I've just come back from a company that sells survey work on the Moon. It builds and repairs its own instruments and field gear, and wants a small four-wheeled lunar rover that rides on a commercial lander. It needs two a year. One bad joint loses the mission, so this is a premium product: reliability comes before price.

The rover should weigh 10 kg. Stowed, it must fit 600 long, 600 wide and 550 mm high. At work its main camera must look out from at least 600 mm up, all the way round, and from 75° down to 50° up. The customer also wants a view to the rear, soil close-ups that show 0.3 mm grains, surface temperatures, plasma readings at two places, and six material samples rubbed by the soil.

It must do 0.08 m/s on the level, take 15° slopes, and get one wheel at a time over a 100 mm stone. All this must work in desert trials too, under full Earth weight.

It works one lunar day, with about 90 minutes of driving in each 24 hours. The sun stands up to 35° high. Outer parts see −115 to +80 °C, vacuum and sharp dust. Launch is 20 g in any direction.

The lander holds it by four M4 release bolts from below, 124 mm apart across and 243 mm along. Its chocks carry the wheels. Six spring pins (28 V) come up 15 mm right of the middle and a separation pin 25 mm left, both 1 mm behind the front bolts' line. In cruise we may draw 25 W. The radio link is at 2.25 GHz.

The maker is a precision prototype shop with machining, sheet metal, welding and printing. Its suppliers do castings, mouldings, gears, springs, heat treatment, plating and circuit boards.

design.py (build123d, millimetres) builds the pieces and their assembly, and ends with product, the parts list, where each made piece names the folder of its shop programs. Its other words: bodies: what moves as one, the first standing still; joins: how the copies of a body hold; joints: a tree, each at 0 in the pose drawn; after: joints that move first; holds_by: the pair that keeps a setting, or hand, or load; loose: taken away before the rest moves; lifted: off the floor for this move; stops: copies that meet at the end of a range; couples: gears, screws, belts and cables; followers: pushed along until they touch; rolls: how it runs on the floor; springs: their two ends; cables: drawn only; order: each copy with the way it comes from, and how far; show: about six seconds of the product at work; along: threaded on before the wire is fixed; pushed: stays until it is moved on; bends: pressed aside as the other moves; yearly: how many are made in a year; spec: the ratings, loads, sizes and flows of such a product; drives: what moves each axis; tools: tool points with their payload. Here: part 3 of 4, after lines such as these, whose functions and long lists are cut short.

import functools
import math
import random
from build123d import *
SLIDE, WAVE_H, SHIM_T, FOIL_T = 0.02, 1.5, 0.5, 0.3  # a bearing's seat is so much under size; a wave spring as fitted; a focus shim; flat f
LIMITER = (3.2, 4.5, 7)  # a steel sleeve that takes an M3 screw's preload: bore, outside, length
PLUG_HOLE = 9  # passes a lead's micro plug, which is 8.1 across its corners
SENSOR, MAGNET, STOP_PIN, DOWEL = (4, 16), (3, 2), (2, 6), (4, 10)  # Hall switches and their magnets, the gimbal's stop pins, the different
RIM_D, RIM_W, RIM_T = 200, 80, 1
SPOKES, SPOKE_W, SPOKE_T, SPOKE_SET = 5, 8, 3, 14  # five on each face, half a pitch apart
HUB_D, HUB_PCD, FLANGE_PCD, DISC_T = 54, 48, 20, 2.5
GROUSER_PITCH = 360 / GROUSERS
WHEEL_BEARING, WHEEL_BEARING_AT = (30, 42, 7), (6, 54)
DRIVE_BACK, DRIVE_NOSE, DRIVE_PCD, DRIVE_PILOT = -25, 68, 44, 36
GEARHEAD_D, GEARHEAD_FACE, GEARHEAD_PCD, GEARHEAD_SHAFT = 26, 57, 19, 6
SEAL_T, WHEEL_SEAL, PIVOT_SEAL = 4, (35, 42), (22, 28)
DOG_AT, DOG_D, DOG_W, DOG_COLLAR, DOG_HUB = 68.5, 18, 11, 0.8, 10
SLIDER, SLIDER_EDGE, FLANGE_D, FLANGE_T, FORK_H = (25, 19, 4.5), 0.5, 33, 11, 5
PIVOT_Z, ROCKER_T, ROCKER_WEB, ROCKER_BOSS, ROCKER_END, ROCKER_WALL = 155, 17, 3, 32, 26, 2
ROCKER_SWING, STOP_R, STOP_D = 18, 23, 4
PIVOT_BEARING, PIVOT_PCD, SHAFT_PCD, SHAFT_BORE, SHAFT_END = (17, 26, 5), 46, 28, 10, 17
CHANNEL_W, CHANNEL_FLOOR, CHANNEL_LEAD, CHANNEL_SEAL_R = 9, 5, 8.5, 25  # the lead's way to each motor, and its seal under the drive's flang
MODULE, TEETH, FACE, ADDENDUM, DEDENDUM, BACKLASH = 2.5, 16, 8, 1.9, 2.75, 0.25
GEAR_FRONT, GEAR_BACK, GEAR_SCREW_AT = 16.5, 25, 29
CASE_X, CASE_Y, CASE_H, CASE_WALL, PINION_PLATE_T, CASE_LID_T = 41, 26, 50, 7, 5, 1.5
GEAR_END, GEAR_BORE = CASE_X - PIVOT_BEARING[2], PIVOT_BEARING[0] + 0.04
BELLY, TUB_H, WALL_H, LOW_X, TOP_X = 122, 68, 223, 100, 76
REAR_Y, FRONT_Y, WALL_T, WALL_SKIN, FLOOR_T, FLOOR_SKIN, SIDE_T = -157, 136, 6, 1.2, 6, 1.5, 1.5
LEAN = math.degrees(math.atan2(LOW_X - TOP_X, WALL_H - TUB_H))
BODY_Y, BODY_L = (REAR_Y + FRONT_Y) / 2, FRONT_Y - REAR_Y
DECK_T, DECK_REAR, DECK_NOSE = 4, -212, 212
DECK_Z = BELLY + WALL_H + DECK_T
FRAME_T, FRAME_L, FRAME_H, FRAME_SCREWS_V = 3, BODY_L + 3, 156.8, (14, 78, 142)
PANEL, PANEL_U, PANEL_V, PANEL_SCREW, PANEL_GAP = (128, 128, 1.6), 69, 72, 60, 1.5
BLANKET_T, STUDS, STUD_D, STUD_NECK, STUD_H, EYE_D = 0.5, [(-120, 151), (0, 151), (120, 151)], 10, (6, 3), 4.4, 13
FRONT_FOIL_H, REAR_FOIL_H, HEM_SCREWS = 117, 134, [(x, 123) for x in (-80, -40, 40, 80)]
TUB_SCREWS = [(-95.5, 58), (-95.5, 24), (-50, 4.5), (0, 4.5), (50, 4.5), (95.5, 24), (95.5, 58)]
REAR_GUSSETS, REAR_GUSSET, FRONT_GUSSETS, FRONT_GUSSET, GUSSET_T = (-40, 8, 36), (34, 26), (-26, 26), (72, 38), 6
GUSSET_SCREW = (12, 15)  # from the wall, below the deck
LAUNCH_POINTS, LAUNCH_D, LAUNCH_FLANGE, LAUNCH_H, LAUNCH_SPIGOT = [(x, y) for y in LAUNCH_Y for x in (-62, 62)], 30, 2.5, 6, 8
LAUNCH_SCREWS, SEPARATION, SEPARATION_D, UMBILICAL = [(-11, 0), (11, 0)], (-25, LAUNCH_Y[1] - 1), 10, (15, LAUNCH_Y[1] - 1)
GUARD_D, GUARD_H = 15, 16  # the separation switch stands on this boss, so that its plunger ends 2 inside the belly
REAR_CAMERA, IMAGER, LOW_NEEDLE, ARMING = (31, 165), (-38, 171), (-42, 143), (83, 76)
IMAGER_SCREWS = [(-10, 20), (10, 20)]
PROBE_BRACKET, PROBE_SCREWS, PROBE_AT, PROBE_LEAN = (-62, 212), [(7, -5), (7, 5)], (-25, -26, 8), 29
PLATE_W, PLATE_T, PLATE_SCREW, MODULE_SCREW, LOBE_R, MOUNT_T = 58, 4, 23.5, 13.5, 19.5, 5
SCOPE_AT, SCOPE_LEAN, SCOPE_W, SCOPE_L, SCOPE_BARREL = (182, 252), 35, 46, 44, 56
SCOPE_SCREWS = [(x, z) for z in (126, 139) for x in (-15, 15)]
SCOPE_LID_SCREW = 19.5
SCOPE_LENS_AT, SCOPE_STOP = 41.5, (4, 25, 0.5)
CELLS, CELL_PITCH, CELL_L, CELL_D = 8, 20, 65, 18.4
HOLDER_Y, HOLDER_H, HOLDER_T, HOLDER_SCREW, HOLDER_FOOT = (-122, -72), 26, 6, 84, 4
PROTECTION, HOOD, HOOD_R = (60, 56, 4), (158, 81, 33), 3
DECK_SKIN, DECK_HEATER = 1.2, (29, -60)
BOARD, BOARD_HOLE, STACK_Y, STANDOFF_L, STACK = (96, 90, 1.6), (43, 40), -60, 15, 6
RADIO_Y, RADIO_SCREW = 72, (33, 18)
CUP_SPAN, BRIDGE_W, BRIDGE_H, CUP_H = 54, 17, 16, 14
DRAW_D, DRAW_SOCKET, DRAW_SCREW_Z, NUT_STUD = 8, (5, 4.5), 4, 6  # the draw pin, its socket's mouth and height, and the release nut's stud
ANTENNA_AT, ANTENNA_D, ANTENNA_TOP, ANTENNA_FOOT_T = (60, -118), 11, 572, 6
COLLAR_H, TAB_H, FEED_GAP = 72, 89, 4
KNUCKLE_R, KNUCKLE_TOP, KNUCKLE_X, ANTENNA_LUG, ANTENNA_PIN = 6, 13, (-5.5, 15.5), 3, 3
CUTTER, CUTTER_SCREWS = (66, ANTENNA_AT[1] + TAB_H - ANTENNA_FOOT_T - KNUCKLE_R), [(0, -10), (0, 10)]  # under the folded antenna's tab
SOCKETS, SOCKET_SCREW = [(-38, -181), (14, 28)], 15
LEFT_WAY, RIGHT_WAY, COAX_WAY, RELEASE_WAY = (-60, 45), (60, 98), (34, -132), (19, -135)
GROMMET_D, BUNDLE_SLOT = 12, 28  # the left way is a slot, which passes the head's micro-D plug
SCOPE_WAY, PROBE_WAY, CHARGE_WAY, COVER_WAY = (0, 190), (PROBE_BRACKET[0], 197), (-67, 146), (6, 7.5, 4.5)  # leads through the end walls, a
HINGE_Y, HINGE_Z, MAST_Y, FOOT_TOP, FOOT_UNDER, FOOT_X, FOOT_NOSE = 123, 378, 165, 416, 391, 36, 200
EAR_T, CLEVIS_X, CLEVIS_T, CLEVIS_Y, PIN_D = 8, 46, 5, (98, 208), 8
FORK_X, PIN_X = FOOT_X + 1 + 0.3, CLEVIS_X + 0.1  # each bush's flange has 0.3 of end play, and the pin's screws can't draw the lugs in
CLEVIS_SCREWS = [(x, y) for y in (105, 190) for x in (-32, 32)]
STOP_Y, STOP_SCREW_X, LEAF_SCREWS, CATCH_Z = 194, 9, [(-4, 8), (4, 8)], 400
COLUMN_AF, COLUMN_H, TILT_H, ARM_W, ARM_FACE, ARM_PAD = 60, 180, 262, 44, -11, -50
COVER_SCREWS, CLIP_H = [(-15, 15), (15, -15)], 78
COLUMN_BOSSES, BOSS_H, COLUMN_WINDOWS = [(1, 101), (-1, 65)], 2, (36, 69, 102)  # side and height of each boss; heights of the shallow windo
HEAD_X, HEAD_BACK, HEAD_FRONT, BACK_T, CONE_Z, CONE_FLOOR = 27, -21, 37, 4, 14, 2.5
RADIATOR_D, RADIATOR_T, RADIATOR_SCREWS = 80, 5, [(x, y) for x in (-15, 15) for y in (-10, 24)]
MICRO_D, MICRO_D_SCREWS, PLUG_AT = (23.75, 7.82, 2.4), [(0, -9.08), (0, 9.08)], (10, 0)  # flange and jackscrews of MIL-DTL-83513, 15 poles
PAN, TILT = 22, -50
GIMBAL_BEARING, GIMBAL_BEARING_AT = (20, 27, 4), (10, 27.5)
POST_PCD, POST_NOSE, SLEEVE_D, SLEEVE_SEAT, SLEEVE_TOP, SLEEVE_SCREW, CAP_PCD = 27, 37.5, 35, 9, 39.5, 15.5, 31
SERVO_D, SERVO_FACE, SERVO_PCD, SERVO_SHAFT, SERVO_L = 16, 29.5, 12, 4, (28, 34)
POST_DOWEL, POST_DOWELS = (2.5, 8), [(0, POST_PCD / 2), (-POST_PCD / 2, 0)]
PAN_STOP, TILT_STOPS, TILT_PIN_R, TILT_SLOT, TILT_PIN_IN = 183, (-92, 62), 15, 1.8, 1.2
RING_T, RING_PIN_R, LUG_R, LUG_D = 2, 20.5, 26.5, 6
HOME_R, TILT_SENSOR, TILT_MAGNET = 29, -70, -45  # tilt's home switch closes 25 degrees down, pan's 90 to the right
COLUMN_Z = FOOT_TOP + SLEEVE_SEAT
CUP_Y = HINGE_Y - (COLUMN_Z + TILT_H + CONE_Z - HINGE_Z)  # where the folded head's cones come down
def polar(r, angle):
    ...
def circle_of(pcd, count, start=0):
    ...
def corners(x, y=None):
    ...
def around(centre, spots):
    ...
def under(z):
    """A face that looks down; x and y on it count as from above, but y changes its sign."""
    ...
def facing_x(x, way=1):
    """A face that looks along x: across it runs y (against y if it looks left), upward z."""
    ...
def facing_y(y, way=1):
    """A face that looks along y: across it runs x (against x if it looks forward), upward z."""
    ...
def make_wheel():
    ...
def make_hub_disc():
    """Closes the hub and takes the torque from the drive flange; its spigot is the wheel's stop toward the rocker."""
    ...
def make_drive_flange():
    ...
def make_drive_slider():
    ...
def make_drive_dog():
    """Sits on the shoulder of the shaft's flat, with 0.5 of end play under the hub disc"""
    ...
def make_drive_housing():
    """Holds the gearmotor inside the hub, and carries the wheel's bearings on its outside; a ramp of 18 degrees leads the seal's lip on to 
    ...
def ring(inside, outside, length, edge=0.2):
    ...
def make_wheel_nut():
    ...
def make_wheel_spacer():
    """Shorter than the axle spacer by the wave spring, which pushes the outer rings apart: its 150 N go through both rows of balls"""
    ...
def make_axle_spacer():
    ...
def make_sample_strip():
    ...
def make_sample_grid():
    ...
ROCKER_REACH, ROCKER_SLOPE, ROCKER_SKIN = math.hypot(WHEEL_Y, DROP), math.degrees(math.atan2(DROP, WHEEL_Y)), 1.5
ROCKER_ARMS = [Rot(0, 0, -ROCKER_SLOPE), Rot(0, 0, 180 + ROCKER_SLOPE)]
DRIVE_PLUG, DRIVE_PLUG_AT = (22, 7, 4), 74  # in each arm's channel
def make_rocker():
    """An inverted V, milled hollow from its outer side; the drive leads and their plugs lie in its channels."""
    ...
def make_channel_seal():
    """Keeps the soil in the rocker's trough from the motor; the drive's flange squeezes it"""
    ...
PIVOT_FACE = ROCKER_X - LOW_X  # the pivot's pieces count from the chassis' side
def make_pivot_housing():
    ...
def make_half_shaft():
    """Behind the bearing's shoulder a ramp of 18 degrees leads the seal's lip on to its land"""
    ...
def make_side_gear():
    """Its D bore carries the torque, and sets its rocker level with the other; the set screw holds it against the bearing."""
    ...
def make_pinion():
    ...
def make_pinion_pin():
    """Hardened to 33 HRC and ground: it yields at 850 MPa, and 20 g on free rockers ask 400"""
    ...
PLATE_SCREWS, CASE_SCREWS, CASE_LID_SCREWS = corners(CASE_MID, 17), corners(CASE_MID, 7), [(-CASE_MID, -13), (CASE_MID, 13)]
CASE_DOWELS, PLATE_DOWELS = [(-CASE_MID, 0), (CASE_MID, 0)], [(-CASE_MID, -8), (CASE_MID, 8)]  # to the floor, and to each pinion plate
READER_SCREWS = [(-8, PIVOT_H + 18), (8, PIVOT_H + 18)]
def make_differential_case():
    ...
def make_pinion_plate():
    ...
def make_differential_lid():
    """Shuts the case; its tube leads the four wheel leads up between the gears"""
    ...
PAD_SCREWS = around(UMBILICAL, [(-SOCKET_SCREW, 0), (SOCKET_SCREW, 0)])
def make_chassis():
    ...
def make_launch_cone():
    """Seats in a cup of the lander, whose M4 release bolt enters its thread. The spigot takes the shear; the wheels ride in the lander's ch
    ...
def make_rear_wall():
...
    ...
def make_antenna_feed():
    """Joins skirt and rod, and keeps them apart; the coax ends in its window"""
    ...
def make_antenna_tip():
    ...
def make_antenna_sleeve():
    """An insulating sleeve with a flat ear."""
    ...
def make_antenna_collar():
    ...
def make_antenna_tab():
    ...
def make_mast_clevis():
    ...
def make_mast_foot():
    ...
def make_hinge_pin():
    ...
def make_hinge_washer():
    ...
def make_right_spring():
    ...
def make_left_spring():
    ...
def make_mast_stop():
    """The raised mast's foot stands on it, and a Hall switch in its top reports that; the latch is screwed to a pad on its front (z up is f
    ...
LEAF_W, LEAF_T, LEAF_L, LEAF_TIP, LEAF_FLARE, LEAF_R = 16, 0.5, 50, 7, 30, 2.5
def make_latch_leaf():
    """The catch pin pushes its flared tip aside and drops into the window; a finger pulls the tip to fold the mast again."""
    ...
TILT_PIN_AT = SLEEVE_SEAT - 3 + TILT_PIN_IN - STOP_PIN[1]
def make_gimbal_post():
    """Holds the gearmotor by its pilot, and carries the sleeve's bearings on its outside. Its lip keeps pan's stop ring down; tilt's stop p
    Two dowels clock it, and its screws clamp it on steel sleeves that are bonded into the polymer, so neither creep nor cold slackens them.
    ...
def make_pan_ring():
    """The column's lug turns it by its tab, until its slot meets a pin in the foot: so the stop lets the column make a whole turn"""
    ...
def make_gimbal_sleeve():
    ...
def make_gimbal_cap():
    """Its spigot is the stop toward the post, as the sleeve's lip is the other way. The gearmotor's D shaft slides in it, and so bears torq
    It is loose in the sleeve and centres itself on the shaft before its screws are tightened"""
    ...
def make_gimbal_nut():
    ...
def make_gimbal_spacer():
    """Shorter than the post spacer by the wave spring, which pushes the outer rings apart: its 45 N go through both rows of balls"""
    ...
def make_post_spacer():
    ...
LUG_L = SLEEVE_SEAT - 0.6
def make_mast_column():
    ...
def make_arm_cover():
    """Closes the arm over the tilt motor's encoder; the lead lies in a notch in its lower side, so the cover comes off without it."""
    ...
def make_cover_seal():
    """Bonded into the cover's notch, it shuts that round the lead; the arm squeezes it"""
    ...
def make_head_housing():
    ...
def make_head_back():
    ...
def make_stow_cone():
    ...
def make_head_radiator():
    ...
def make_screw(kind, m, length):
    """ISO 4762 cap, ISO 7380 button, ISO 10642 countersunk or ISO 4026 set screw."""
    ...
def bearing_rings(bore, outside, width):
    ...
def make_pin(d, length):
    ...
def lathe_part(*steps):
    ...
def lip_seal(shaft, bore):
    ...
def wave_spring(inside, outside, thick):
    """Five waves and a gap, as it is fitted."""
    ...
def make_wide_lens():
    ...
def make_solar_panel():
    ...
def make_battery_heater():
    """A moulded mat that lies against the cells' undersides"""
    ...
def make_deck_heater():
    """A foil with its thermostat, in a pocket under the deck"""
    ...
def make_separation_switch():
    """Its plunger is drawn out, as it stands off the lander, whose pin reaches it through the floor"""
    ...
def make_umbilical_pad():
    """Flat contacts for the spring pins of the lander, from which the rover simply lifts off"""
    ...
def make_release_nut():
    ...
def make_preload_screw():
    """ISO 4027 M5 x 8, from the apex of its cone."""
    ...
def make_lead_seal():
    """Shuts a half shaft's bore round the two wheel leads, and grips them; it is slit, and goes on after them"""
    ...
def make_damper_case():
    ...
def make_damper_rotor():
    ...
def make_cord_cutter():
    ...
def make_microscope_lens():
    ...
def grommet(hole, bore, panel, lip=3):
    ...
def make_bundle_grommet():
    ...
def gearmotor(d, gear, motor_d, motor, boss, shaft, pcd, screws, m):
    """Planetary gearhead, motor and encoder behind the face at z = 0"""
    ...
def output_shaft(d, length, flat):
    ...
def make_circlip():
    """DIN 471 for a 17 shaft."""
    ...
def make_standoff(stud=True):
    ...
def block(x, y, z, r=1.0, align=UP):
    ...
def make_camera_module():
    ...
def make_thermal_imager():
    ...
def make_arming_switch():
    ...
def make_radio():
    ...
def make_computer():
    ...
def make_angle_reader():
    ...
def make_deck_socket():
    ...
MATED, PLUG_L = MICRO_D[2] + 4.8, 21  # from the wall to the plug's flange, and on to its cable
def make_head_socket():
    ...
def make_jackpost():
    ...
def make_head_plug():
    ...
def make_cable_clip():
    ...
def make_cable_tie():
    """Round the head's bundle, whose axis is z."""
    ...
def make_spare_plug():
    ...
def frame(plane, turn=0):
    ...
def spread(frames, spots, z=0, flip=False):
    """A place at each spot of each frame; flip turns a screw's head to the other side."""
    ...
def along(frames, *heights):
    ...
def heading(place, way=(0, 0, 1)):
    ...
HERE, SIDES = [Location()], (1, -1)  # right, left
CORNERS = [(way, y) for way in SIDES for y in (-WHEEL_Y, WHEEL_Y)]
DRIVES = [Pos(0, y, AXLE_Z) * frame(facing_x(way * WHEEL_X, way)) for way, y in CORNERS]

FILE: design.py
WHEELS = [drive * Rot(0, 0, steps * GROUSER_PITCH) for drive, steps in zip(DRIVES, (6.5, 8.5, 9.5, 9.5))]
bay = lambda wheel, k: DRIVES[wheel] * Pos(0, 0, RIM_W / 2) * Rot(0, 0, k * GROUSER_PITCH)
PIVOTS = [Pos(0, 0, PIVOT_Z) * frame(facing_x(way * LOW_X, way)) for way in SIDES]
GEARS = [Pos(0, 0, PIVOT_Z) * frame(facing_x(0, way)) for way in SIDES]
PINIONS = [Pos(0, 0, PIVOT_Z) * frame(facing_y(0, way)) for way in SIDES]
UNDERSIDE, FLOOR, DECK = Pos(0, 0, BELLY), Pos(0, 0, BELLY + FLOOR_T), Pos(0, 0, DECK_Z)
READER = FLOOR * frame(facing_x(CASE_X))
REAR, FRONT = Pos(0, 0, BELLY) * frame(facing_y(REAR_Y, -1)), Pos(0, 0, BELLY) * frame(facing_y(FRONT_Y))
FLANKS = [Pos(way * LOW_X, BODY_Y, BELLY + TUB_H) * Rot(0, -way * LEAN, 0) * frame(facing_x(0, way)) for way in SIDES]

CELL_Y, CELL_Z = sum(HOLDER_Y) / 2, BELLY + FLOOR_T + HOLDER_FOOT + HOLDER_H / 2
PACK = Pos(0, CELL_Y, CELL_Z)
cell_end = lambda x, way: Pos(x, CELL_Y, CELL_Z) * frame(facing_y(way * CELL_L / 2, way))
BOARDS = [Pos(0, STACK_Y, DECK_Z - DECK_T - (k + 1) * (STANDOFF_L + BOARD[2])) for k in range(STACK)]  # computer, probe, two for motors, power, charger
ANTENNA, BRIDGE = DECK * Pos(*ANTENNA_AT), DECK * Pos(HEAD_X, CUP_Y)
DRAW_APEX = DRAW_D / 2 - 0.04 - DRAW_SOCKET[0] / 2 + DRAW_SOCKET[1] - DRAW_SCREW_Z  # behind the draw pin's axis, with the pin down
KNUCKLE = ANTENNA * Pos(0, 0, ANTENNA_FOOT_T + KNUCKLE_R) * Rot(0, 0, 180)
PROBES = [Pos(PROBE_BRACKET[0], REAR_Y, BELLY + PROBE_BRACKET[1]) * Pos(*PROBE_AT) * Rot(0, -PROBE_LEAN, 0), REAR * Pos(*LOW_NEEDLE)]
HINGE = Pos(0, HINGE_Y, HINGE_Z)
STOP = Pos(0, STOP_Y, DECK_Z + CLEVIS_T) * frame(facing_y(0))
LEAF = STOP * Pos(0, 0, FOOT_NOSE - STOP_Y)
COLUMN = Pos(0, MAST_Y, COLUMN_Z) * Rot(0, 0, PAN)
HEAD = COLUMN * Pos(HEAD_X, 0, TILT_H) * Rot(TILT, 0, 0)
POSTS = [Pos(0, MAST_Y, FOOT_TOP), COLUMN * Pos(0, 0, TILT_H) * frame(facing_x(ARM_FACE))]
SLEEVES = [post * Rot(0, 0, turn) for post, turn in zip(POSTS, (PAN, TILT))]
COVER = COLUMN * Pos(0, 0, TILT_H) * frame(facing_x(ARM_PAD, -1))
CLIP = COLUMN * Pos(0, 0, CLIP_H) * frame(facing_y(COLUMN_AF / 2))
BACK = HEAD * frame(facing_y(HEAD_BACK, -1))
HEAD_SOCKET = HEAD * frame(facing_x(PLATE_W / 2)) * Pos(*PLUG_AT)
HEAD_PLUG = HEAD_SOCKET * Pos(0, 0, MATED)
CAMERAS = [REAR * Pos(*REAR_CAMERA), HEAD * frame(facing_y(HEAD_FRONT))]
SCOPE_END = SCOPE * frame(under(0))
MOUNT_TOP = PLATE_T + MOUNT_T
LENS_AT = MOUNT_TOP + SHIM_T  # each camera is focused by the choice of its shim
FEED = KNUCKLE * Pos(0, 0, KNUCKLE_TOP + ANTENNA_L / 2)
ARMS = [PIVOTS[i // 2] * ROCKER_ARMS[way * y < 0] * Pos(0, 0, PIVOT_FACE) for i, (way, y) in enumerate(CORNERS)]
DRIVE_PLUGS = spread(ARMS, [(DRIVE_PLUG_AT, 0)], ROCKER_SKIN)
SENSORS = [Pos(LUG_R, MAST_Y, FOOT_TOP - SENSOR[1]), POSTS[1] * Pos(*polar(HOME_R, TILT_SENSOR), SLEEVE_SEAT - 4 - SENSOR[1]), Pos(0, STOP_Y, FOOT_UNDER - 0.5 - SENSOR[1])]  # pan, tilt, mast up
SPARE_PLUG = COLUMN * Pos(137, 22, 24) * Rot(0, 12, 0)
BOSSES = [COLUMN * Pos(0, 0, height) * frame(facing_x(way * (COLUMN_AF / 2 + BOSS_H), way)) for way, height in COLUMN_BOSSES]
LOOP = [(168, 12, 192), (198, 15, 160), (213, 18, 118), (211, 20, 87), (190, 22, 64), (160, 23, 57), (122, 26, 64), (72, 33, 84), (30, 36.5, 89)]  # the head's bundle, from the column
TIE = COLUMN * frame(Plane(LOOP[6], z_dir=Vector(LOOP[7]) - Vector(LOOP[5]))) * Pos(0, 0, -1.25)

PLACES = {
    "Chassis": [UNDERSIDE], "Rear wall": [REAR], "Front wall": [FRONT], "Deck": [DECK], "Side frame": FLANKS,
    "Launch cone": spread([UNDERSIDE], LAUNCH_POINTS, 0, True), "Umbilical pad": spread([UNDERSIDE], [UMBILICAL], 0, True), "Separation switch": spread([UNDERSIDE], [SEPARATION], GUARD_H),
    "Rear gusset": [Pos(x, REAR_Y, DECK_Z - DECK_T) * frame(facing_x(0, -1)) for x in REAR_GUSSETS],
    "Front gusset": [Pos(x, FRONT_Y, DECK_Z - DECK_T) * frame(facing_x(0)) for x in FRONT_GUSSETS],
    "Solar panel": spread(FLANKS, PANELS, FRAME_T + PANEL_GAP), "Panel spacer": spread(FLANKS, PANEL_SCREWS, FRAME_T),
    "Flank blanket": along(FLANKS, FRAME_T), "Belly blanket": along([UNDERSIDE], -FOIL_T), "Deck radiator": [DECK], "Front radiator": [FRONT], "Rear radiator": [REAR],
    "Side blanket": along(FLANKS, FRAME_T + FOIL_T), "Rear blanket": [REAR], "Hem tape": along([REAR], BLANKET_T), "Front blanket": [FRONT],
    "Skirt blanket": [Pos(0, y, BELLY + 1) * frame(facing_x(way * LOW_X, way)) for way in SIDES for y in (REAR_Y + 53, FRONT_Y - 53)],
    "Blanket stud": spread(FLANKS, STUDS, FRAME_T),
    "Differential case": [FLOOR], "Side gear": GEARS, "Pinion": [p * Rot(0, 0, 180 / TEETH) for p in PINIONS], "Pinion pin": PINIONS,
    "Pinion bush": spread(PINIONS, [(0, 0)], CASE_Y, True), "Pinion plate": along(PINIONS, CASE_Y), "Differential lid": along([FLOOR], CASE_H),
    "Dowel": spread([FLOOR], CASE_DOWELS, -DOWEL[1] / 2) + spread(PINIONS, PLATE_DOWELS, CASE_Y - DOWEL[1] / 2), "Drive plug": DRIVE_PLUGS,
    "Channel seal": [arm * Pos(ROCKER_REACH - CHANNEL_SEAL_R, 0, CHANNEL_FLOOR) * frame(facing_x(0)) for arm in ARMS],
    "Half shaft": PIVOTS, "Pivot housing": PIVOTS, "Pivot seal": along(PIVOTS, 20 - SEAL_T), "Circlip": along(PIVOTS, -3, CASE_X - LOW_X), "Lead seal": along(PIVOTS, 10),
    "Pivot bearing inner": along(PIVOTS, -2, GEAR_END - LOW_X), "Pivot bearing outer": along(PIVOTS, -2, GEAR_END - LOW_X),
    "Stop pin": spread(PIVOTS, [(0, STOP_R)], PIVOT_FACE + ROCKER_WEB - 12), "Angle ring": along(GEARS[:1], CASE_X + 1.5), "Angle reader": [READER],
    "Rocker": along(PIVOTS, PIVOT_FACE), "Drive housing": DRIVES, "Wheel motor": along(DRIVES, GEARHEAD_FACE), "Wheel motor shaft": along(WHEELS, GEARHEAD_FACE),
    "Wheel bearing inner": along(DRIVES, *WHEEL_BEARING_AT), "Wheel bearing outer": along(WHEELS, *WHEEL_BEARING_AT),
    "Axle spacer": along(DRIVES, WHEEL_BEARING_AT[0] + WHEEL_BEARING[2]), "Post spacer": along(POSTS, GIMBAL_BEARING_AT[0] + GIMBAL_BEARING[2]),
    "Wheel spacer": along(WHEELS, WHEEL_BEARING_AT[0] + WHEEL_BEARING[2]), "Wheel nut": along(DRIVES, WHEEL_BEARING_AT[1] + WHEEL_BEARING[2]),
    "Wheel seal": spread(WHEELS, [(0, 0)], SEAL_T, True), "Wheel": WHEELS, "Drive flange": along(WHEELS, RIM_W - FLANGE_T), "Hub disc": along(WHEELS, RIM_W),
    "Drive dog": along(WHEELS, DOG_AT), "Drive slider": along(WHEELS, DOG_AT + DOG_COLLAR), "Wheel wave spring": along(WHEELS, WHEEL_BEARING_AT[1] - WAVE_H),
    "Sample grid": [bay(0, 7), bay(1, 6)], "Graphene sample": [bay(0, 5), bay(3, 3)], "Polyimide sample": [bay(1, 4)], "Fabric sample": [bay(1, 5), bay(2, 2)],
    "Cell holder": [Pos(0, y, CELL_Z) * frame(facing_y(0, -1)) for y in HOLDER_Y],
    "Cell": [cell_end(x, SIDES[k // 2 % 2]) * Pos(0, 0, -CELL_L) for k, x in enumerate(CELL_X)],
    "Long bus strip": [cell_end(-2 * CELL_PITCH, 1), cell_end(2 * CELL_PITCH, 1), cell_end(0, -1)],
    "Short bus strip": [cell_end(-3 * CELL_PITCH, -1), cell_end(3 * CELL_PITCH, -1)],
    "Battery protection": along([PACK], HOLDER_H / 2), "Battery heater": [PACK], "Battery blanket": along([PACK], HOLDER_H / 2 + PROTECTION[2]), "Deck heater": spread([DECK], [DECK_HEATER], -DECK_SKIN),
    "Computer": BOARDS[:1], "Probe board": BOARDS[1:2], "Motor board": BOARDS[2:4], "Power board": BOARDS[4:5], "Charger board": BOARDS[5:],
    "Top standoff": spread([DECK], STACK_POSTS, -DECK_T), "Standoff": spread(BOARDS[1:], corners(*BOARD_HOLE), STANDOFF_L + BOARD[2]),
    "Radio": [DECK * Pos(0, RADIO_Y, -DECK_T)], "Cord cutter": spread([DECK], [CUTTER], -DECK_T),
    "Camera plate": CAMERAS, "Lens mount": along(CAMERAS, PLATE_T), "Lens barrel": along(CAMERAS, LENS_AT), "Wide lens": along(CAMERAS, LENS_AT + BARREL_L - LENS_T),
    "Lens hood": along(CAMERAS, LENS_AT + BARREL_L), "Lens cap": along(CAMERAS[:1], LENS_AT + BARREL_L + 3), "Camera module": CAMERAS + along([SCOPE_END], -8),
    "Thermal imager": [REAR * Pos(*IMAGER)], "Arming switch": [REAR * Pos(*ARMING, BLANKET_T)],
    "Microscope housing": [SCOPE], "Microscope lid": along([SCOPE], SCOPE_L), "Microscope barrel": along([SCOPE_END], SHIM_T), "Microscope lens": along([SCOPE_END], SHIM_T + SCOPE_LENS_AT),
    "Microscope stop": along([SCOPE_END], SHIM_T + SCOPE_LENS_AT - SCOPE_STOP[2]), "Focus shim": along(CAMERAS, MOUNT_TOP) + [SCOPE_END],
    "Microscope radiator": [SCOPE * Pos(0, 0, SCOPE_L / 2) * frame(facing_y(SCOPE_W / 2))],
    "Probe bracket": [Pos(PROBE_BRACKET[0], REAR_Y, BELLY + PROBE_BRACKET[1])], "Probe insulator": PROBES, "Probe needle": along(PROBES, 8),
    "Stow bridge": [BRIDGE], "Stow cup": spread([BRIDGE], CUPS, BRIDGE_H), "Release nut": along([BRIDGE], BRIDGE_H), "Bridge sleeve": spread([DECK], BRIDGE_SCREWS),
    "Draw pin": [BRIDGE], "Preload screw": [BRIDGE * Pos(0, 0, DRAW_SCREW_Z) * frame(facing_y(-DRAW_APEX, -1))],
    "Deck socket": spread([DECK], SOCKETS), "Grommet": spread([DECK], [RIGHT_WAY]), "Bundle grommet": spread([DECK], [LEFT_WAY]), "Lead grommet": spread([DECK], [COAX_WAY, RELEASE_WAY]), "Lid grommet": along([SCOPE], SCOPE_L + 1.5),
    "Wall grommet": spread([REAR], [CHARGE_WAY]) + spread([FRONT], [SCOPE_WAY]), "Rear grommet": spread([REAR], [PROBE_WAY]), "Cover seal": [COVER * Pos(0, 0, COVER_WAY[1]) * frame(facing_y(-20), 180)],
    "Antenna foot": [KNUCKLE], "Antenna knuckle": [KNUCKLE], "Antenna spring": [KNUCKLE], "Antenna pin": [KNUCKLE * frame(facing_x(sum(FOOT_SPAN) / 2 - 13))],
    "Antenna arbor": [KNUCKLE * frame(facing_x(0.1 - KNUCKLE_X[0]))],
    "Tie clevis": along([ANTENNA], ANTENNA_FOOT_T), "Antenna skirt": along([KNUCKLE], KNUCKLE_TOP), "Antenna feed": [FEED], "Antenna rod": along([FEED], FEED_GAP / 2), "Antenna tip": along([KNUCKLE], KNUCKLE_TOP + ANTENNA_L),
    "Antenna collar": along([ANTENNA], COLLAR_H), "Antenna tab": [ANTENNA * Pos(0, 0, TAB_H) * Rot(0, 0, PAN)], "Antenna sleeve": [ANTENNA * Pos(0, 0, TAB_H + 5) * Rot(0, 0, PAN)],
    "Mast clevis": [HINGE], "Mast foot": [HINGE], "Right spring": [HINGE], "Left spring": [HINGE], "Hinge pin": [HINGE * frame(facing_x(0))], "Damper case": [HINGE], "Damper rotor": [HINGE],
    "Hinge washer": [HINGE * frame(facing_x(way * PIN_X, way)) for way in SIDES], "Hinge bush": [HINGE * frame(facing_x(way * (FOOT_X + 1), -way)) for way in SIDES],
    "Mast stop": [STOP], "Latch leaf": [LEAF], "Catch pin": [Pos(0, 0, CATCH_Z) * frame(facing_y(FOOT_NOSE - 8))],
    "Gimbal post": POSTS, "Gimbal motor": along(POSTS, SERVO_FACE), "Gimbal motor shaft": along(SLEEVES, SERVO_FACE), "Gimbal sleeve": SLEEVES, "Gimbal cap": along(SLEEVES, SLEEVE_TOP),
    "Gimbal bearing inner": along(POSTS, *GIMBAL_BEARING_AT), "Gimbal bearing outer": along(SLEEVES, *GIMBAL_BEARING_AT),
    "Gimbal spacer": along(SLEEVES, GIMBAL_BEARING_AT[0] + GIMBAL_BEARING[2]), "Gimbal nut": along(POSTS, GIMBAL_BEARING_AT[1] + GIMBAL_BEARING[2]),
    "Gimbal wave spring": along(SLEEVES, GIMBAL_BEARING_AT[1] - WAVE_H), "Pan ring": POSTS[:1],
    "Post sleeve": spread(POSTS, circle_of(POST_PCD, 4, 45), -LIMITER[2]), "Post dowel": spread(POSTS, POST_DOWELS, -POST_DOWEL[1] / 2),
    "Gimbal stop pin": [POSTS[0] * Pos(0, RING_PIN_R, RING_T - STOP_PIN[1]), POSTS[1] * Pos(TILT_PIN_R, 0, TILT_PIN_AT)], "Hall switch": SENSORS,
    "Magnet": [COLUMN * Pos(0, LUG_R, -LUG_L), SLEEVES[1] * Pos(*polar(HOME_R, TILT_MAGNET), SLEEVE_SEAT), Pos(0, STOP_Y, FOOT_UNDER + 0.2)],
    "Mast column": [COLUMN], "Arm cover": [COVER], "Cable clip": [CLIP], "Spare plug": [SPARE_PLUG], "Cable tie": [TIE],
    "Insert": spread([COLUMN], corners(SLEEVE_SCREW), 0, True) + spread([COVER], COVER_SCREWS) + [CLIP] + BOSSES,
    "Head housing": [HEAD], "Head back": [BACK], "Head radiator": along([HEAD], PLATE_W / 2), "Head plug": [HEAD_PLUG],
    "Head socket": [HEAD_SOCKET], "Jackpost": spread([HEAD_SOCKET], MICRO_D_SCREWS, MICRO_D[2]),
    "Stow cone": spread([BACK], [(-CUP_SPAN / 2, CONE_Z), (CUP_SPAN / 2, CONE_Z)], BACK_T),
}

# Screws by their use: standard, thread, length, places. Every screw, set screw and ring nut goes in with a vacuum-grade thread lock
SCREWS = {
    "Hub screw": ("ISO7380", 3, 8, spread(WHEELS, circle_of(HUB_PCD, SPOKES), RIM_W + DISC_T)),
    "Flange screw": ("ISO10642", 3, 8, spread(WHEELS, circle_of(FLANGE_PCD, 4, 45), RIM_W + DISC_T)),
    "Gearhead screw": ("ISO4762", 2.5, 12, spread(DRIVES, circle_of(GEARHEAD_PCD, 4, 45), DRIVE_NOSE - 3)),
    "Drive screw": ("ISO7380", 3, 25, spread(DRIVES, circle_of(DRIVE_PCD, 4, 45), DRIVE_BACK - ROCKER_T, True)),
    "Rocker screw": ("ISO4762", 4, 8, spread(PIVOTS, circle_of(SHAFT_PCD, 4, 45), PIVOT_FACE + ROCKER_WEB)),
    "Pivot screw": ("ISO4762", 3, 10, spread(PIVOTS, circle_of(PIVOT_PCD, 4, 45), 4)),
    "Gear set screw": ("ISO4026", 4, 5, [g * Pos(0, 0, GEAR_SCREW_AT) * frame(facing_y(12.5)) for g in GEARS]),
    "Pinion screw": ("ISO7380", 3, 8, along(PINIONS, CASE_Y + PINION_PLATE_T + 0.8)),
    "Pinion plate screw": ("ISO4762", 3, 10, spread(PINIONS, PLATE_SCREWS, CASE_Y + PINION_PLATE_T)),
    "Case screw": ("ISO7380", 3, 12, spread([FLOOR], CASE_SCREWS, -FLOOR_T, True)),
    "Reader screw": ("ISO4762", 2, 12, spread([READER], READER_SCREWS, 8)),
    "Case lid screw": ("ISO7380", 3, 6, spread([FLOOR], CASE_LID_SCREWS, CASE_H + CASE_LID_T)),
    "Launch cone screw": ("ISO10642", 3, 8, spread(PLACES["Launch cone"], LAUNCH_SCREWS, LAUNCH_FLANGE)),
    "Pad screw": ("ISO7380", 3, 8, spread([UNDERSIDE], PAD_SCREWS, -3, True)),
    "Hem screw": ("ISO7380", 3, 6, spread([FRONT], HEM_SCREWS, FOIL_T)),
    "Panel screw": ("ISO7380", 2.5, 6, spread(FLANKS, PANEL_SCREWS, FRAME_T + PANEL_GAP + PANEL[2])),
    "Holder screw": ("ISO4762", 3, 35, spread([FLOOR], [(x, y) for y in HOLDER_Y for x in (-HOLDER_SCREW, HOLDER_SCREW)], HOLDER_FOOT + HOLDER_H)),
    "Wall screw": ("ISO10642", 3, 12, spread([REAR, FRONT], TUB_SCREWS)),
    "Gusset screw": ("ISO4762", 3, 12, spread([REAR], [(x, WALL_H - GUSSET_SCREW[1]) for x in REAR_GUSSETS], -WALL_T, True) + spread([FRONT], [(x, WALL_H - GUSSET_SCREW[1]) for x in FRONT_GUSSETS], -WALL_T, True)),
    "Deck screw": ("ISO10642", 3, 10, spread([DECK], WALL_SCREWS + GUSSET_SCREWS)),
    "Radio screw": ("ISO10642", 3, 10, spread([DECK], RADIO_SCREWS)),
    "Frame screw": ("ISO10642", 3, 8, spread(FLANKS, FRAME_SCREWS, FRAME_T)),
    "Stud screw": ("ISO7380", 3, 8, along(PLACES["Blanket stud"], STUD_H)),
    "Stack screw": ("ISO10642", 3, 10, spread([DECK], STACK_POSTS)),
    "Cutter screw": ("ISO10642", 3, 8, spread([DECK], around(CUTTER, CUTTER_SCREWS))),
    "Board screw": ("ISO7380", 3, 6, spread(BOARDS[-1:], corners(*BOARD_HOLE), 0, True)),
    "Camera screw": ("ISO4762", 3, 10, spread(CAMERAS, corners(PLATE_SCREW), PLATE_T)),
    "Module screw": ("ISO4762", 2.5, 8, spread(CAMERAS, corners(MODULE_SCREW), PLATE_T)),
    "Mount screw": ("ISO4762", 2.5, 8, spread(CAMERAS, circle_of(2 * LOBE_R, 4), MOUNT_TOP)),
    "Imager screw": ("ISO4762", 3, 10, spread([REAR], around(IMAGER, IMAGER_SCREWS))),
    "Probe screw": ("ISO4762", 3, 10, spread([REAR], around(PROBE_BRACKET, PROBE_SCREWS), 4)),
    "Microscope screw": ("ISO4762", 3, 12, spread([FRONT], SCOPE_SCREWS, -WALL_T, True)),
    "Microscope module screw": ("ISO4762", 2.5, 12, spread([SCOPE_END], corners(MODULE_SCREW))),
    "Lid screw": ("ISO4762", 2, 6, spread([SCOPE], corners(SCOPE_LID_SCREW), SCOPE_L + 1.5)),
    "Cup screw": ("ISO10642", 4, 12, along(PLACES["Stow cup"], 5)),
    "Bridge screw": ("ISO4762", 3, 12, along(PLACES["Bridge sleeve"], LIMITER[2] + 0.5)),
    "Socket screw": ("ISO4762", 3, 8, spread([DECK], SOCKET_SCREWS, 4)),
    "Antenna screw": ("ISO10642", 3, 10, spread([DECK], FOOT_SCREWS[:1], ANTENNA_FOOT_T)),
    "Tie clevis screw": ("ISO4762", 3, 14, spread([DECK], FOOT_SCREWS[1:], ANTENNA_FOOT_T + 4)),
    "Clevis screw": ("ISO7380", 4, 10, spread([DECK], CLEVIS_SCREWS, CLEVIS_T + 0.8)),
    "Stop screw": ("ISO10642", 3, 10, spread([DECK], STOP_SCREWS, 0, True)),
    "Leaf screw": ("ISO4762", 2.5, 6, spread([LEAF], LEAF_SCREWS, LEAF_T)),
    "Hinge screw": ("ISO7380", 4, 8, along(PLACES["Hinge washer"], 1.5)),
    "Post screw": ("ISO4762", 3, 12, spread(POSTS, circle_of(POST_PCD, 4, 45), -LIMITER[2] - 0.5, True)),
    "Gimbal motor screw": ("ISO10642", 2, 12, spread(POSTS, circle_of(SERVO_PCD, 2), POST_NOSE)),
    "Cap screw": ("ISO4762", 2, 6, spread(SLEEVES, circle_of(CAP_PCD, 4), SLEEVE_TOP + 2)),
    "Sleeve screw": ("ISO4762", 3, 8, spread(SLEEVES, corners(SLEEVE_SCREW), SLEEVE_SEAT - 3, True)),
    "Cover screw": ("ISO7380", 3, 14, spread([COVER], COVER_SCREWS, 10)),
    "Clip screw": ("ISO7380", 3, 6, along([CLIP], 2)),
    "Column screw": ("ISO7380", 3, 6, BOSSES),
    "Back screw": ("ISO10642", 3, 8, spread([BACK], corners(PLATE_SCREW), BACK_T)),
    "Stow bolt": ("ISO4762", 4, 25, spread([BACK], [(0, CONE_Z)], 0, True)),
    "Cone screw": ("ISO4762", 3, 6, along(PLACES["Stow cone"], CONE_FLOOR)),
    "Radiator screw": ("ISO10642", 3, 8, spread([HEAD], RADIATOR_SCREWS, PLATE_W / 2 + RADIATOR_T)),
    "Plug screw": ("ISO4762", 2, 6, spread([HEAD_PLUG], MICRO_D_SCREWS, MICRO_D[2])),
}
PLACES["Pinion washer"] = along(PINIONS, CASE_Y + PINION_PLATE_T)
PLACES["Clevis washer"], PLACES["Post washer"], PLACES["Bridge washer"] = along(SCREWS["Clevis screw"][3], -0.8), along(SCREWS["Post screw"][3], -0.5), along(SCREWS["Bridge screw"][3], -0.5)
PLACES.update({name: screw[3] for name, screw in SCREWS.items()})


def copies(name, shape=None):
    shape = shape or make_screw(*SCREWS[name][:3])
    return [place * shape for place in PLACES[name]]


if __name__ == "__main__":
    flanged_bush = lathe_part((8, 0), (15, 0), (15, 1), (10, 1), (10, 7.5, 0.3), (8, 7.5))
    assembly = Compound(children=[
        *copies("Chassis", make_chassis()),  # Chassis
        *copies("Rear wall", make_rear_wall()),  # Rear wall
        *copies("Front wall", make_front_wall()),  # Front wall
        *copies("Deck", make_deck()),  # Deck
        *copies("Side frame", make_side_frame()),  # Side frame
        *copies("Launch cone", make_launch_cone()),  # Launch cone
        *copies("Separation switch", make_separation_switch()),  # Separation switch
        *copies("Umbilical pad", make_umbilical_pad()),  # Umbilical pad
        *copies("Rear gusset", make_rear_gusset()),  # Rear gusset
        *copies("Front gusset", make_front_gusset()),  # Front gusset
        *copies("Solar panel", make_solar_panel()),  # Solar panel
        *copies("Panel spacer", ring(2.7, 5, PANEL_GAP, 0.1)),  # Panel spacer
        *copies("Flank blanket", make_flank_blanket()),  # Flank blanket
        *copies("Belly blanket", make_belly_blanket()),  # Belly blanket
        *copies("Deck radiator", make_deck_radiator()),  # Deck radiator
        *copies("Front radiator", make_front_radiator()),  # Front radiator
        *copies("Rear radiator", make_rear_radiator()),  # Rear radiator
        *copies("Side blanket", make_side_blanket()),  # Side blanket
        *copies("Rear blanket", make_rear_blanket()),  # Rear blanket
        *copies("Hem tape", make_hem_tape()),  # Hem tape
        *copies("Front blanket", make_front_blanket()),  # Front blanket
        *copies("Skirt blanket", make_skirt_blanket()),  # Skirt blanket
        *copies("Blanket stud", make_blanket_stud()),  # Blanket stud
        *copies("Differential case", make_differential_case()),  # Differential case
        *copies("Side gear", make_side_gear()),  # Side gear
        *copies("Pinion", make_pinion()),  # Pinion
        *copies("Pinion pin", make_pinion_pin()),  # Pinion pin
        *copies("Pinion bush", flanged_bush),  # Pinion bush
        *copies("Pinion plate", make_pinion_plate()),  # Pinion plate
        *copies("Differential lid", make_differential_lid()),  # Differential lid
        *copies("Dowel", make_pin(*DOWEL)),  # Dowel
        *copies("Half shaft", make_half_shaft()),  # Half shaft
        *copies("Pivot housing", make_pivot_housing()),  # Pivot housing
        *copies("Pivot seal", lip_seal(*PIVOT_SEAL)),  # Pivot seal
        *copies("Lead seal", make_lead_seal()),  # Lead seal
        *copies("Circlip", make_circlip()),  # Circlip
        *copies("Pivot bearing inner", bearing_rings(*PIVOT_BEARING)[0]),  # Pivot bearing inner
        *copies("Pivot bearing outer", bearing_rings(*PIVOT_BEARING)[1]),  # Pivot bearing outer
        *copies("Stop pin", make_pin(STOP_D, 12)),  # Stop pin
        *copies("Angle ring", ring(17.05, 23, 6)),  # Angle ring
        *copies("Angle reader", make_angle_reader()),  # Angle reader
        *copies("Rocker", make_rocker()),  # Rocker
        *copies("Drive plug", block(*DRIVE_PLUG)),  # Drive plug
        *copies("Channel seal", make_channel_seal()),  # Channel seal
        *copies("Drive housing", make_drive_housing()),  # Drive housing

        *copies("Wheel motor", gearmotor(GEARHEAD_D, 42, 22, 47, 12, GEARHEAD_SHAFT, GEARHEAD_PCD, 4, 2.5)),  # Wheel motor
        *copies("Wheel motor shaft", output_shaft(GEARHEAD_SHAFT, 22, GEARHEAD_FACE + 22 - DOG_AT)),  # Wheel motor shaft
        *copies("Wheel bearing inner", bearing_rings(*WHEEL_BEARING)[0]),  # Wheel bearing inner
        *copies("Wheel bearing outer", bearing_rings(*WHEEL_BEARING)[1]),  # Wheel bearing outer
        *copies("Wheel spacer", make_wheel_spacer()),  # Wheel spacer
        *copies("Axle spacer", make_axle_spacer()),  # Axle spacer
        *copies("Wheel nut", make_wheel_nut()),  # Wheel nut
        *copies("Wheel seal", lip_seal(*WHEEL_SEAL)),  # Wheel seal
        *copies("Wheel", make_wheel()),  # Wheel
        *copies("Wheel wave spring", wave_spring(38, 41.6, 0.6)),  # Wheel wave spring
        *copies("Drive dog", make_drive_dog()),  # Drive dog
        *copies("Drive slider", make_drive_slider()),  # Drive slider
        *copies("Drive flange", make_drive_flange()),  # Drive flange
        *copies("Hub disc", make_hub_disc()),  # Hub disc
        *copies("Sample grid", make_sample_grid()),  # Sample grid
        *copies("Graphene sample", make_sample_strip()),  # Graphene sample
        *copies("Polyimide sample", make_sample_strip()),  # Polyimide sample
        *copies("Fabric sample", make_sample_strip()),  # Fabric sample
        *copies("Cell holder", make_cell_holder()),  # Cell holder
        *copies("Cell", lathe_part((0, 0), (CELL_D, 0, 0.4), (CELL_D, 63.8, 0.4), (6.6, 63.8), (6.6, CELL_L), (0, CELL_L))),  # Cell
        *copies("Long bus strip", make_long_bus_strip()),  # Long bus strip
        *copies("Short bus strip", make_short_bus_strip()),  # Short bus strip
        *copies("Battery protection", block(*PROTECTION)),  # Battery protection
        *copies("Battery heater", make_battery_heater()),  # Battery heater
        *copies("Battery blanket", make_battery_blanket()),  # Battery blanket
        *copies("Deck heater", make_deck_heater()),  # Deck heater
        *copies("Computer", make_computer()),  # Computer
        *copies("Probe board", make_probe_board()),  # Probe board
        *copies("Motor board", make_motor_board()),  # Motor board
        *copies("Power board", make_power_board()),  # Power board
        *copies("Charger board", make_charger_board()),  # Charger board
        *copies("Top standoff", make_standoff(stud=False)),  # Top standoff
        *copies("Standoff", make_standoff()),  # Standoff
        *copies("Radio", make_radio()),  # Radio
        *copies("Camera plate", make_camera_plate()),  # Camera plate
        *copies("Lens mount", make_lens_mount()),  # Lens mount
        *copies("Lens barrel", make_lens_barrel()),  # Lens barrel
        *copies("Wide lens", make_wide_lens()),  # Wide lens
        *copies("Focus shim", ring(16.1, 22, SHIM_T, 0.05)),  # Focus shim
        *copies("Lens hood", make_lens_hood()),  # Lens hood
        *copies("Lens cap", lathe_part((0, 0), (HOOD_D - 0.5, 0), (HOOD_D - 0.5, -11, 0.5), (50, -11, 0.3), (50, 4, 1), (0, 4))),  # Lens cap
        *copies("Camera module", make_camera_module()),  # Camera module
        *copies("Thermal imager", make_thermal_imager()),  # Thermal imager
        *copies("Arming switch", make_arming_switch()),  # Arming switch
        *copies("Microscope housing", make_microscope_housing()),  # Microscope housing
        *copies("Microscope lid", make_microscope_lid()),  # Microscope lid
        *copies("Microscope barrel", make_microscope_barrel()),  # Microscope barrel
        *copies("Microscope stop", make_microscope_stop()),  # Microscope stop
        *copies("Microscope lens", make_microscope_lens()),  # Microscope lens
        *copies("Microscope radiator", make_microscope_radiator()),  # Microscope radiator
        *copies("Probe bracket", make_probe_bracket()),  # Probe bracket
        *copies("Probe insulator", make_probe_insulator()),  # Probe insulator
        *copies("Probe needle", make_probe_needle()),  # Probe needle
        *copies("Stow bridge", make_stow_bridge()),  # Stow bridge
        *copies("Stow cup", make_stow_cup()),  # Stow cup
        *copies("Release nut", make_release_nut()),  # Release nut
        *copies("Draw pin", make_draw_pin()),  # Draw pin
        *copies("Preload screw", make_preload_screw()),  # Preload screw
        *copies("Bridge sleeve", ring(*LIMITER, 0.1)),  # Bridge sleeve
        *copies("Cord cutter", make_cord_cutter()),  # Cord cutter
        *copies("Deck socket", make_deck_socket()),  # Deck socket
        *copies("Grommet", grommet(GROMMET_D, 9, DECK_T)),  # Grommet
        *copies("Bundle grommet", make_bundle_grommet()),  # Bundle grommet
        *copies("Lead grommet", grommet(PLUG_HOLE, 4, DECK_T, lip=2)),  # Lead grommet
        *copies("Lid grommet", grommet(PLUG_HOLE, 4, 1.5)),  # Lid grommet
        *copies("Wall grommet", grommet(PLUG_HOLE, 4, WALL_SKIN)),  # Wall grommet
        *copies("Rear grommet", grommet(6, 4, WALL_T)),  # Rear grommet
        *copies("Cover seal", make_cover_seal()),  # Cover seal
        *copies("Antenna foot", make_antenna_foot()),  # Antenna foot
        *copies("Antenna knuckle", make_antenna_knuckle()),  # Antenna knuckle
        *copies("Antenna spring", make_antenna_spring()),  # Antenna spring
        *copies("Antenna arbor", ring(3.2, 6, 9)),  # Antenna arbor
        *copies("Antenna pin", make_pin(ANTENNA_PIN, 26)),  # Antenna pin
        *copies("Tie clevis", make_tie_clevis()),  # Tie clevis
        *copies("Antenna skirt", make_antenna_rod()),  # Antenna skirt
        *copies("Antenna feed", make_antenna_feed()),  # Antenna feed
        *copies("Antenna rod", make_antenna_rod()),  # Antenna rod
        *copies("Antenna tip", make_antenna_tip()),  # Antenna tip
        *copies("Antenna collar", make_antenna_collar()),  # Antenna collar
        *copies("Antenna tab", make_antenna_tab()),  # Antenna tab
        *copies("Antenna sleeve", make_antenna_sleeve()),  # Antenna sleeve
        *copies("Mast clevis", make_mast_clevis()),  # Mast clevis
        *copies("Mast foot", make_mast_foot()),  # Mast foot
        *copies("Right spring", make_right_spring()),  # Right spring
        *copies("Left spring", make_left_spring()),  # Left spring
        *copies("Hinge pin", make_hinge_pin()),  # Hinge pin
        *copies("Damper case", make_damper_case()),  # Damper case
        *copies("Damper rotor", make_damper_rotor()),  # Damper rotor
        *copies("Hinge washer", make_hinge_washer()),  # Hinge washer
        *copies("Hinge bush", flanged_bush),  # Hinge bush
        *copies("Mast stop", make_mast_stop()),  # Mast stop
        *copies("Latch leaf", make_latch_leaf()),  # Latch leaf
        *copies("Catch pin", make_pin(3, 10)),  # Catch pin
        *copies("Gimbal post", make_gimbal_post()),  # Gimbal post
        *copies("Gimbal motor", gearmotor(SERVO_D, SERVO_L[0], SERVO_D, SERVO_L[1], 7, SERVO_SHAFT, SERVO_PCD, 2, 2)),  # Gimbal motor
        *copies("Gimbal motor shaft", output_shaft(SERVO_SHAFT, 19, 10)),  # Gimbal motor shaft
        *copies("Gimbal sleeve", make_gimbal_sleeve()),  # Gimbal sleeve
        *copies("Gimbal cap", make_gimbal_cap()),  # Gimbal cap
        *copies("Gimbal bearing inner", bearing_rings(*GIMBAL_BEARING)[0]),  # Gimbal bearing inner
        *copies("Gimbal bearing outer", bearing_rings(*GIMBAL_BEARING)[1]),  # Gimbal bearing outer
        *copies("Gimbal spacer", make_gimbal_spacer()),  # Gimbal spacer
        *copies("Post spacer", make_post_spacer()),  # Post spacer
        *copies("Post sleeve", ring(*LIMITER, 0.1)),  # Post sleeve
        *copies("Post dowel", make_pin(*POST_DOWEL)),  # Post dowel
        *copies("Gimbal nut", make_gimbal_nut()),  # Gimbal nut
        *copies("Gimbal wave spring", wave_spring(24.4, 26.7, 0.3)),  # Gimbal wave spring
        *copies("Pan ring", make_pan_ring()),  # Pan ring
        *copies("Gimbal stop pin", make_pin(*STOP_PIN)),  # Gimbal stop pin
        *copies("Hall switch", make_pin(*SENSOR)),  # Hall switch
        *copies("Magnet", lathe_part((0, 0), (MAGNET[0], 0, 0.15), (*MAGNET, 0.15), (0, MAGNET[1]))),  # Magnet
        *copies("Mast column", make_mast_column()),  # Mast column
        *copies("Arm cover", make_arm_cover()),  # Arm cover
        *copies("Cable clip", make_cable_clip()),  # Cable clip
        *copies("Spare plug", make_spare_plug()),  # Spare plug
        *copies("Cable tie", make_cable_tie()),  # Cable tie
        *copies("Insert", lathe_part((3, 0), (4, 0), (4, -5), (3, -5))),  # Insert
        *copies("Head housing", make_head_housing()),  # Head housing
        *copies("Head back", make_head_back()),  # Head back
        *copies("Head radiator", make_head_radiator()),  # Head radiator
        *copies("Head socket", make_head_socket()),  # Head socket
        *copies("Jackpost", make_jackpost()),  # Jackpost
        *copies("Head plug", make_head_plug()),  # Head plug
        *copies("Stow cone", make_stow_cone()),  # Stow cone
        *copies("Stow bolt"),  # Stow bolt
        *copies("Pinion washer", ring(3.2, 9, 0.8, 0.05)),  # Pinion washer
        *copies("Clevis washer", ring(4.3, 9, 0.8, 0.05)),  # Clevis washer
        *copies("Post washer", ring(3.2, 7, 0.5, 0.05)),  # Post washer
        *copies("Bridge washer", ring(3.2, 7, 0.5, 0.05)),  # Bridge washer
        *copies("Hub screw"),  # Hub screw
        *copies("Flange screw"),  # Flange screw
        *copies("Gearhead screw"),  # Gearhead screw
        *copies("Drive screw"),  # Drive screw
        *copies("Rocker screw"),  # Rocker screw
        *copies("Pivot screw"),  # Pivot screw
        *copies("Gear set screw"),  # Gear set screw
        *copies("Pinion screw"),  # Pinion screw
        *copies("Pinion plate screw"),  # Pinion plate screw
        *copies("Case screw"),  # Case screw
        *copies("Case lid screw"),  # Case lid screw
        *copies("Reader screw"),  # Reader screw
        *copies("Launch cone screw"),  # Launch cone screw
        *copies("Pad screw"),  # Pad screw
        *copies("Hem screw"),  # Hem screw
        *copies("Panel screw"),  # Panel screw
        *copies("Holder screw"),  # Holder screw
        *copies("Wall screw"),  # Wall screw
        *copies("Gusset screw"),  # Gusset screw
        *copies("Deck screw"),  # Deck screw
        *copies("Radio screw"),  # Radio screw
        *copies("Frame screw"),  # Frame screw
        *copies("Stud screw"),  # Stud screw
        *copies("Stack screw"),  # Stack screw
        *copies("Cutter screw"),  # Cutter screw
        *copies("Board screw"),  # Board screw
        *copies("Camera screw"),  # Camera screw
        *copies("Module screw"),  # Module screw
        *copies("Mount screw"),  # Mount screw
        *copies("Imager screw"),  # Imager screw
        *copies("Probe screw"),  # Probe screw
        *copies("Microscope screw"),  # Microscope screw
        *copies("Microscope module screw"),  # Microscope module screw
        *copies("Lid screw"),  # Lid screw
        *copies("Cup screw"),  # Cup screw
        *copies("Bridge screw"),  # Bridge screw
        *copies("Socket screw"),  # Socket screw
        *copies("Antenna screw"),  # Antenna screw
        *copies("Tie clevis screw"),  # Tie clevis screw
        *copies("Clevis screw"),  # Clevis screw
        *copies("Stop screw"),  # Stop screw
        *copies("Leaf screw"),  # Leaf screw
        *copies("Hinge screw"),  # Hinge screw
        *copies("Post screw"),  # Post screw
        *copies("Gimbal motor screw"),  # Gimbal motor screw
        *copies("Cap screw"),  # Cap screw
        *copies("Sleeve screw"),  # Sleeve screw
        *copies("Cover screw"),  # Cover screw
        *copies("Clip screw"),  # Clip screw
        *copies("Column screw"),  # Column screw
        *copies("Back screw"),  # Back screw
        *copies("Cone screw"),  # Cone screw
        *copies("Radiator screw"),  # Radiator screw
        *copies("Plug screw"),  # Plug screw
    ])


# ---------------------------------------------------------------- product
def named(name, share=None, of=1):
    """The names of a piece's copies; with share, those of one of so many like units."""
    count = len(PLACES[name])
    span = range(count) if share is None else range(share * count // of, (share + 1) * count // of)
    return [f"{name}-{k + 1}" for k in span]


def every(names, share=None, of=1):
    return [copy for name in names for copy in named(name, share, of)]


def place_of(copy):
    name, _, number = copy.rpartition("-")
    return PLACES[name][int(number) - 1]


def put(what, way=1, travel=40):
    """A step: the copies come from that side of their own z, or from a given way."""
    what = named(what) if isinstance(what, str) and what in PLACES else [what] if isinstance(what, str) else what
    if isinstance(way, int):
        ways = {copy: tuple(heading(place_of(copy), (0, 0, way))) for copy in what}
        return [{"put": [c for c in what if ways[c] == w], "from": list(w), "travel": travel} for w in dict.fromkeys(ways.values())]
    return [{"put": what, "from": list(way), "travel": travel}]


def first(*what):
    return [{"put": list(what)}]


def group(name, *steps):
    return [{"group": name, "steps": sum(steps, [])}]


def bearing(kind, k, way, travel):
    return put([f"{kind} bearing inner-{k}", f"{kind} bearing outer-{k}"], way, travel)


def drive_steps(i):
    one = lambda name: named(name, i, 4)
    return group(f"drive {i + 1}", first(f"Drive housing-{i + 1}"), put(one("Wheel motor") + one("Wheel motor shaft"), -1, 115), put(one("Gearhead screw")))


def wheel_steps(i):
    one, out = lambda name: named(name, i, 4), heading(DRIVES[i])
    samples = [put(c, heading(place_of(c), (1, 0, 0)), 20) for c in SAMPLES[i]]
    return (group(f"wheel {i + 1}", first(f"Wheel-{i + 1}"), put(one("Wheel seal")), bearing("Wheel", 2 * i + 1, 1, 80), put(one("Wheel spacer"), 1, 75), put(one("Axle spacer"), 1, 75),
                  put(one("Wheel wave spring")), bearing("Wheel", 2 * i + 2, 1, 35), *samples)
            + put(f"@wheel {i + 1}", out, 90) + put(one("Wheel nut")) + put(one("Drive dog")) + put(one("Drive slider"))
            + group(f"hub {i + 1}", first(f"Hub disc-{i + 1}"), put(one("Drive flange"), -1), put(one("Flange screw"))) + put(f"@hub {i + 1}", out) + put(one("Hub screw")))


def pivot_steps(i):
    one, out = lambda name: named(name, i, 2), heading(PIVOTS[i])
    return (group(f"housing {i + 1}", first(f"Pivot housing-{i + 1}"), bearing("Pivot", 2 * i + 1, -1, 15), put(one("Pivot seal")), put(one("Stop pin")))
            + group(f"pivot {i + 1}", first(f"Half shaft-{i + 1}"), put(f"@housing {i + 1}", [-v for v in out], 120), put(one("Circlip")[:1], -1, 90),
                    put("Angle ring", -1) if i == 0 else [], put(one("Circlip")[1:], -1, 30))
            + [{"put": one("Side gear"), "path": [[-4 * v for v in out], [0, 0, 70]]}]
            + put(f"@pivot {i + 1}", out, 95) + put(one("Pivot screw")) + put(one("Gear set screw")))


def pinion_steps(i):
    one = lambda name: named(name, i, 2)
    return (group(f"pinion {i + 1}", first(f"Pinion-{i + 1}"), put(one("Pinion bush"), -1), put(one("Pinion pin"), -1), put(one("Pinion plate")), put(one("Pinion washer")), put(one("Pinion screw")))
            + put(f"@pinion {i + 1}", heading(PINIONS[i]), 30) + put(one("Pinion plate screw")))


def rocker_steps(i):
    drives = [put(named("Channel seal", k, 4), heading(DRIVES[k]), 20) + put(f"@drive {k + 1}", heading(DRIVES[k]), 20) + put(named("Drive screw", k, 4)) + put(named("Drive plug", k, 4)) for k in (2 * i, 2 * i + 1)]
    return (put(named("Lead seal", i, 2), 1, 25) + drive_steps(2 * i) + drive_steps(2 * i + 1) + group(f"rocker {i + 1}", first(f"Rocker-{i + 1}"), *drives)
            + put(f"@rocker {i + 1}", heading(PIVOTS[i]), 20) + put(named("Rocker screw", i, 2)))


def side_steps(i):
    one = lambda name: named(name, i, 2)
    return (group(f"side {i + 1}", first(f"Side frame-{i + 1}"), put(one("Flank blanket")), put(one("Panel spacer")), put(one("Solar panel")), put(one("Panel screw")), put(one("Blanket stud")), put(one("Stud screw")))
            + put(f"@side {i + 1}", heading(FLANKS[i]), 15) + put(one("Frame screw")) + put(one("Side blanket"), heading(FLANKS[i], COVER_LIFT), 20))


def camera_steps(i):
    one = lambda name: named(name, i, 2)
    return group(f"camera {i + 1}", first(f"Camera plate-{i + 1}"), put(f"Camera module-{i + 1}", -1), put(one("Module screw")), put(one("Lens mount")), put(one("Mount screw")))


def lens_steps(i):
    one = lambda name: named(name, i, 2)
    return put(f"@camera {i + 1}", heading(CAMERAS[i])) + put(one("Camera screw")) + put(f"Focus shim-{i + 1}") + put(one("Lens barrel")) + put(one("Wide lens")) + put(one("Lens hood"))


def gimbal_steps(i):
    one = lambda name: named(name, i, 2)
    return group(f"gimbal {i + 1}", first(f"Gimbal post-{i + 1}"), put(one("Gimbal motor") + one("Gimbal motor shaft"), -1, 60), put(one("Gimbal motor screw")),
                 put(one("Post dowel"), -1, 15), put("Gimbal stop pin-2", 1, 50) if i else [], put(one("Gimbal sleeve"), 1, 50), bearing("Gimbal", 2 * i + 1, 1, 45), put(one("Gimbal spacer")), put(one("Post spacer")),
                 put(one("Gimbal wave spring")), bearing("Gimbal", 2 * i + 2, 1, 30), put(one("Gimbal nut")), put(one("Gimbal cap")), put(one("Cap screw")))


SAMPLES = [["Sample grid-1", "Graphene sample-1"], ["Sample grid-2", "Polyimide sample-1", "Fabric sample-1"], ["Fabric sample-2"], ["Graphene sample-2"]]
ABOVE, AHEAD, BEHIND, COVER_LIFT = (0, 0, 1), (0, 1, 0), (0, -1, 0), (0, *polar(1, 45))

ORDER = (
    first("Chassis-1") + put("Launch cone") + put("Launch cone screw") + put("Separation switch") + put("Umbilical pad") + put("Pad screw")
    + group("case", first("Differential case-1"), bearing("Pivot", 2, 1, 15), bearing("Pivot", 4, 1, 15), put(named("Dowel")[:2], -1), put(named("Dowel")[2:]), put("Angle reader"), put("Reader screw"))
    + put("@case", ABOVE, 80) + put("Case screw")
    + pivot_steps(0) + pivot_steps(1) + pinion_steps(0) + pinion_steps(1) + put("Differential lid") + put("Case lid screw")
    + group("battery", first("Cell holder-1"), put("Cell", AHEAD, 30), put("Cell holder-2", AHEAD, 20), put("Long bus strip"), put("Short bus strip"), put("Battery protection"), put("Battery heater", -1))
    + put("@battery", ABOVE, 80) + put("Holder screw") + put("Battery blanket")
    + camera_steps(0)
    + group("rear", first("Rear wall-1"), put("Rear radiator"), put("Rear grommet"), put("Wall grommet-1"), put("Rear gusset", BEHIND), put(named("Gusset screw")[:3]), put("Thermal imager", -1), put("Imager screw"), lens_steps(0),
            put("Probe bracket", BEHIND), put("Probe screw"), put("Probe insulator"), put("Probe needle"))
    + put("@rear", BEHIND) + put(named("Wall screw", 0, 2))
    + group("microscope", first("Microscope housing-1"), put("Camera module-3", -1, 45), put("Microscope module screw"), put("Microscope lid"), put("Lid screw"), put("Lid grommet"),
            put("Focus shim-3"), put("Microscope barrel"), put("Microscope stop"), put("Microscope lens"), put("Microscope radiator"))
    + group("front", first("Front wall-1"), put("Front radiator"), put("Hem screw"), put("Wall grommet-2"), put("Front gusset", AHEAD), put(named("Gusset screw")[3:]), put("@microscope", AHEAD, 90), put("Microscope screw"))
    + put("@front", AHEAD) + put(named("Wall screw", 1, 2))
    + group("stack", first("Computer-1"), put("Top standoff"),
            *[put(named("Standoff", k, STACK - 1), -1) + put(board, -1) for k, board in enumerate(every(["Probe board", "Motor board", "Power board", "Charger board"]))], put("Board screw"))
    + group("deck", first("Deck-1"), put("Deck radiator"), put("Radio", -1), put("Radio screw"), put("Cord cutter", -1), put("Cutter screw"), put("Deck heater", -1),
            put("Grommet"), put("Bundle grommet"), put("Lead grommet"), put("@stack", (0, 0, -1)), put("Stack screw"))
    + put("@deck", ABOVE, 100) + put("Deck screw")
    + put("Stow bridge") + put("Bridge sleeve") + put("Bridge washer") + put("Bridge screw") + put("Stow cup") + put("Cup screw")
    + put("Draw pin") + put("Preload screw", 1, 15) + put("Release nut") + put("Deck socket") + put("Socket screw")
    + group("antenna", first("Antenna skirt-1"), put("Antenna feed"), put("Antenna rod"), put("Antenna collar", 1, 160), put("Antenna tab", 1, 150), put("Antenna sleeve", 1, 140), put("Antenna tip"),
            put("Antenna knuckle", -1), put("Antenna spring", -1), put("Antenna arbor", 1, 15))
    + group("antenna hinge", first("Antenna foot-1"), put("@antenna", ABOVE), put("Antenna pin", -1)) + put("@antenna hinge", ABOVE) + put("Antenna screw") + put("Tie clevis") + put("Tie clevis screw")
    + gimbal_steps(0) + gimbal_steps(1) + camera_steps(1)
    + group("back", first("Head back-1"), put("Stow bolt"))
    + group("head", first("Head housing-1"), put("Magnet-2", -1), put("@gimbal 2", heading(POSTS[1], (0, 0, -1)), 45), put(named("Sleeve screw", 1, 2)), lens_steps(1), put("@back", heading(BACK)), put("Back screw"), put("Stow cone"), put("Cone screw"),
            put("Head radiator"), put("Radiator screw"), put("Head socket"), put("Jackpost"), put("Head plug"), put("Plug screw"))
    + group("cover", first("Arm cover-1"), put("Cover seal", heading(COVER, (0, 0, -1)), 15))
    + group("column", first("Mast column-1"), put("Insert"), put("Column screw"), put(named("Post sleeve", 1, 2), 1, 15), put("Magnet-1", -1), put("Hall switch-2"), put("@gimbal 1", (0, 0, -1), 45), put(named("Sleeve screw", 0, 2)), put("@head", heading(POSTS[1]), 45), put(named("Post washer", 1, 2)), put(named("Post screw", 1, 2)),
            put("@cover", heading(COVER)), put("Cover screw"), put("Cable clip"), put("Clip screw"))
    + group("springs", first("Damper case-1", "Damper rotor-1"), put("Right spring", (1, 0, 0)), put("Left spring", (-1, 0, 0)))
    + group("mast", first("Mast foot-1"), put("Hinge bush", -1, 15), put("Catch pin"), put("Magnet-3", -1), put("Hall switch-1"), put("Gimbal stop pin-1"), put(named("Post sleeve", 0, 2), 1, 15), put("Pan ring"),
            put("@column", ABOVE, 45), put(named("Post washer", 0, 2)), put(named("Post screw", 0, 2)), put("@springs", (0, 0, -1)))
    + group("clevis", first("Mast clevis-1"), put("Mast stop", ABOVE), put("Stop screw"), put("Hall switch-3")) + put("@clevis", ABOVE) + put("Clevis washer") + put("Clevis screw")
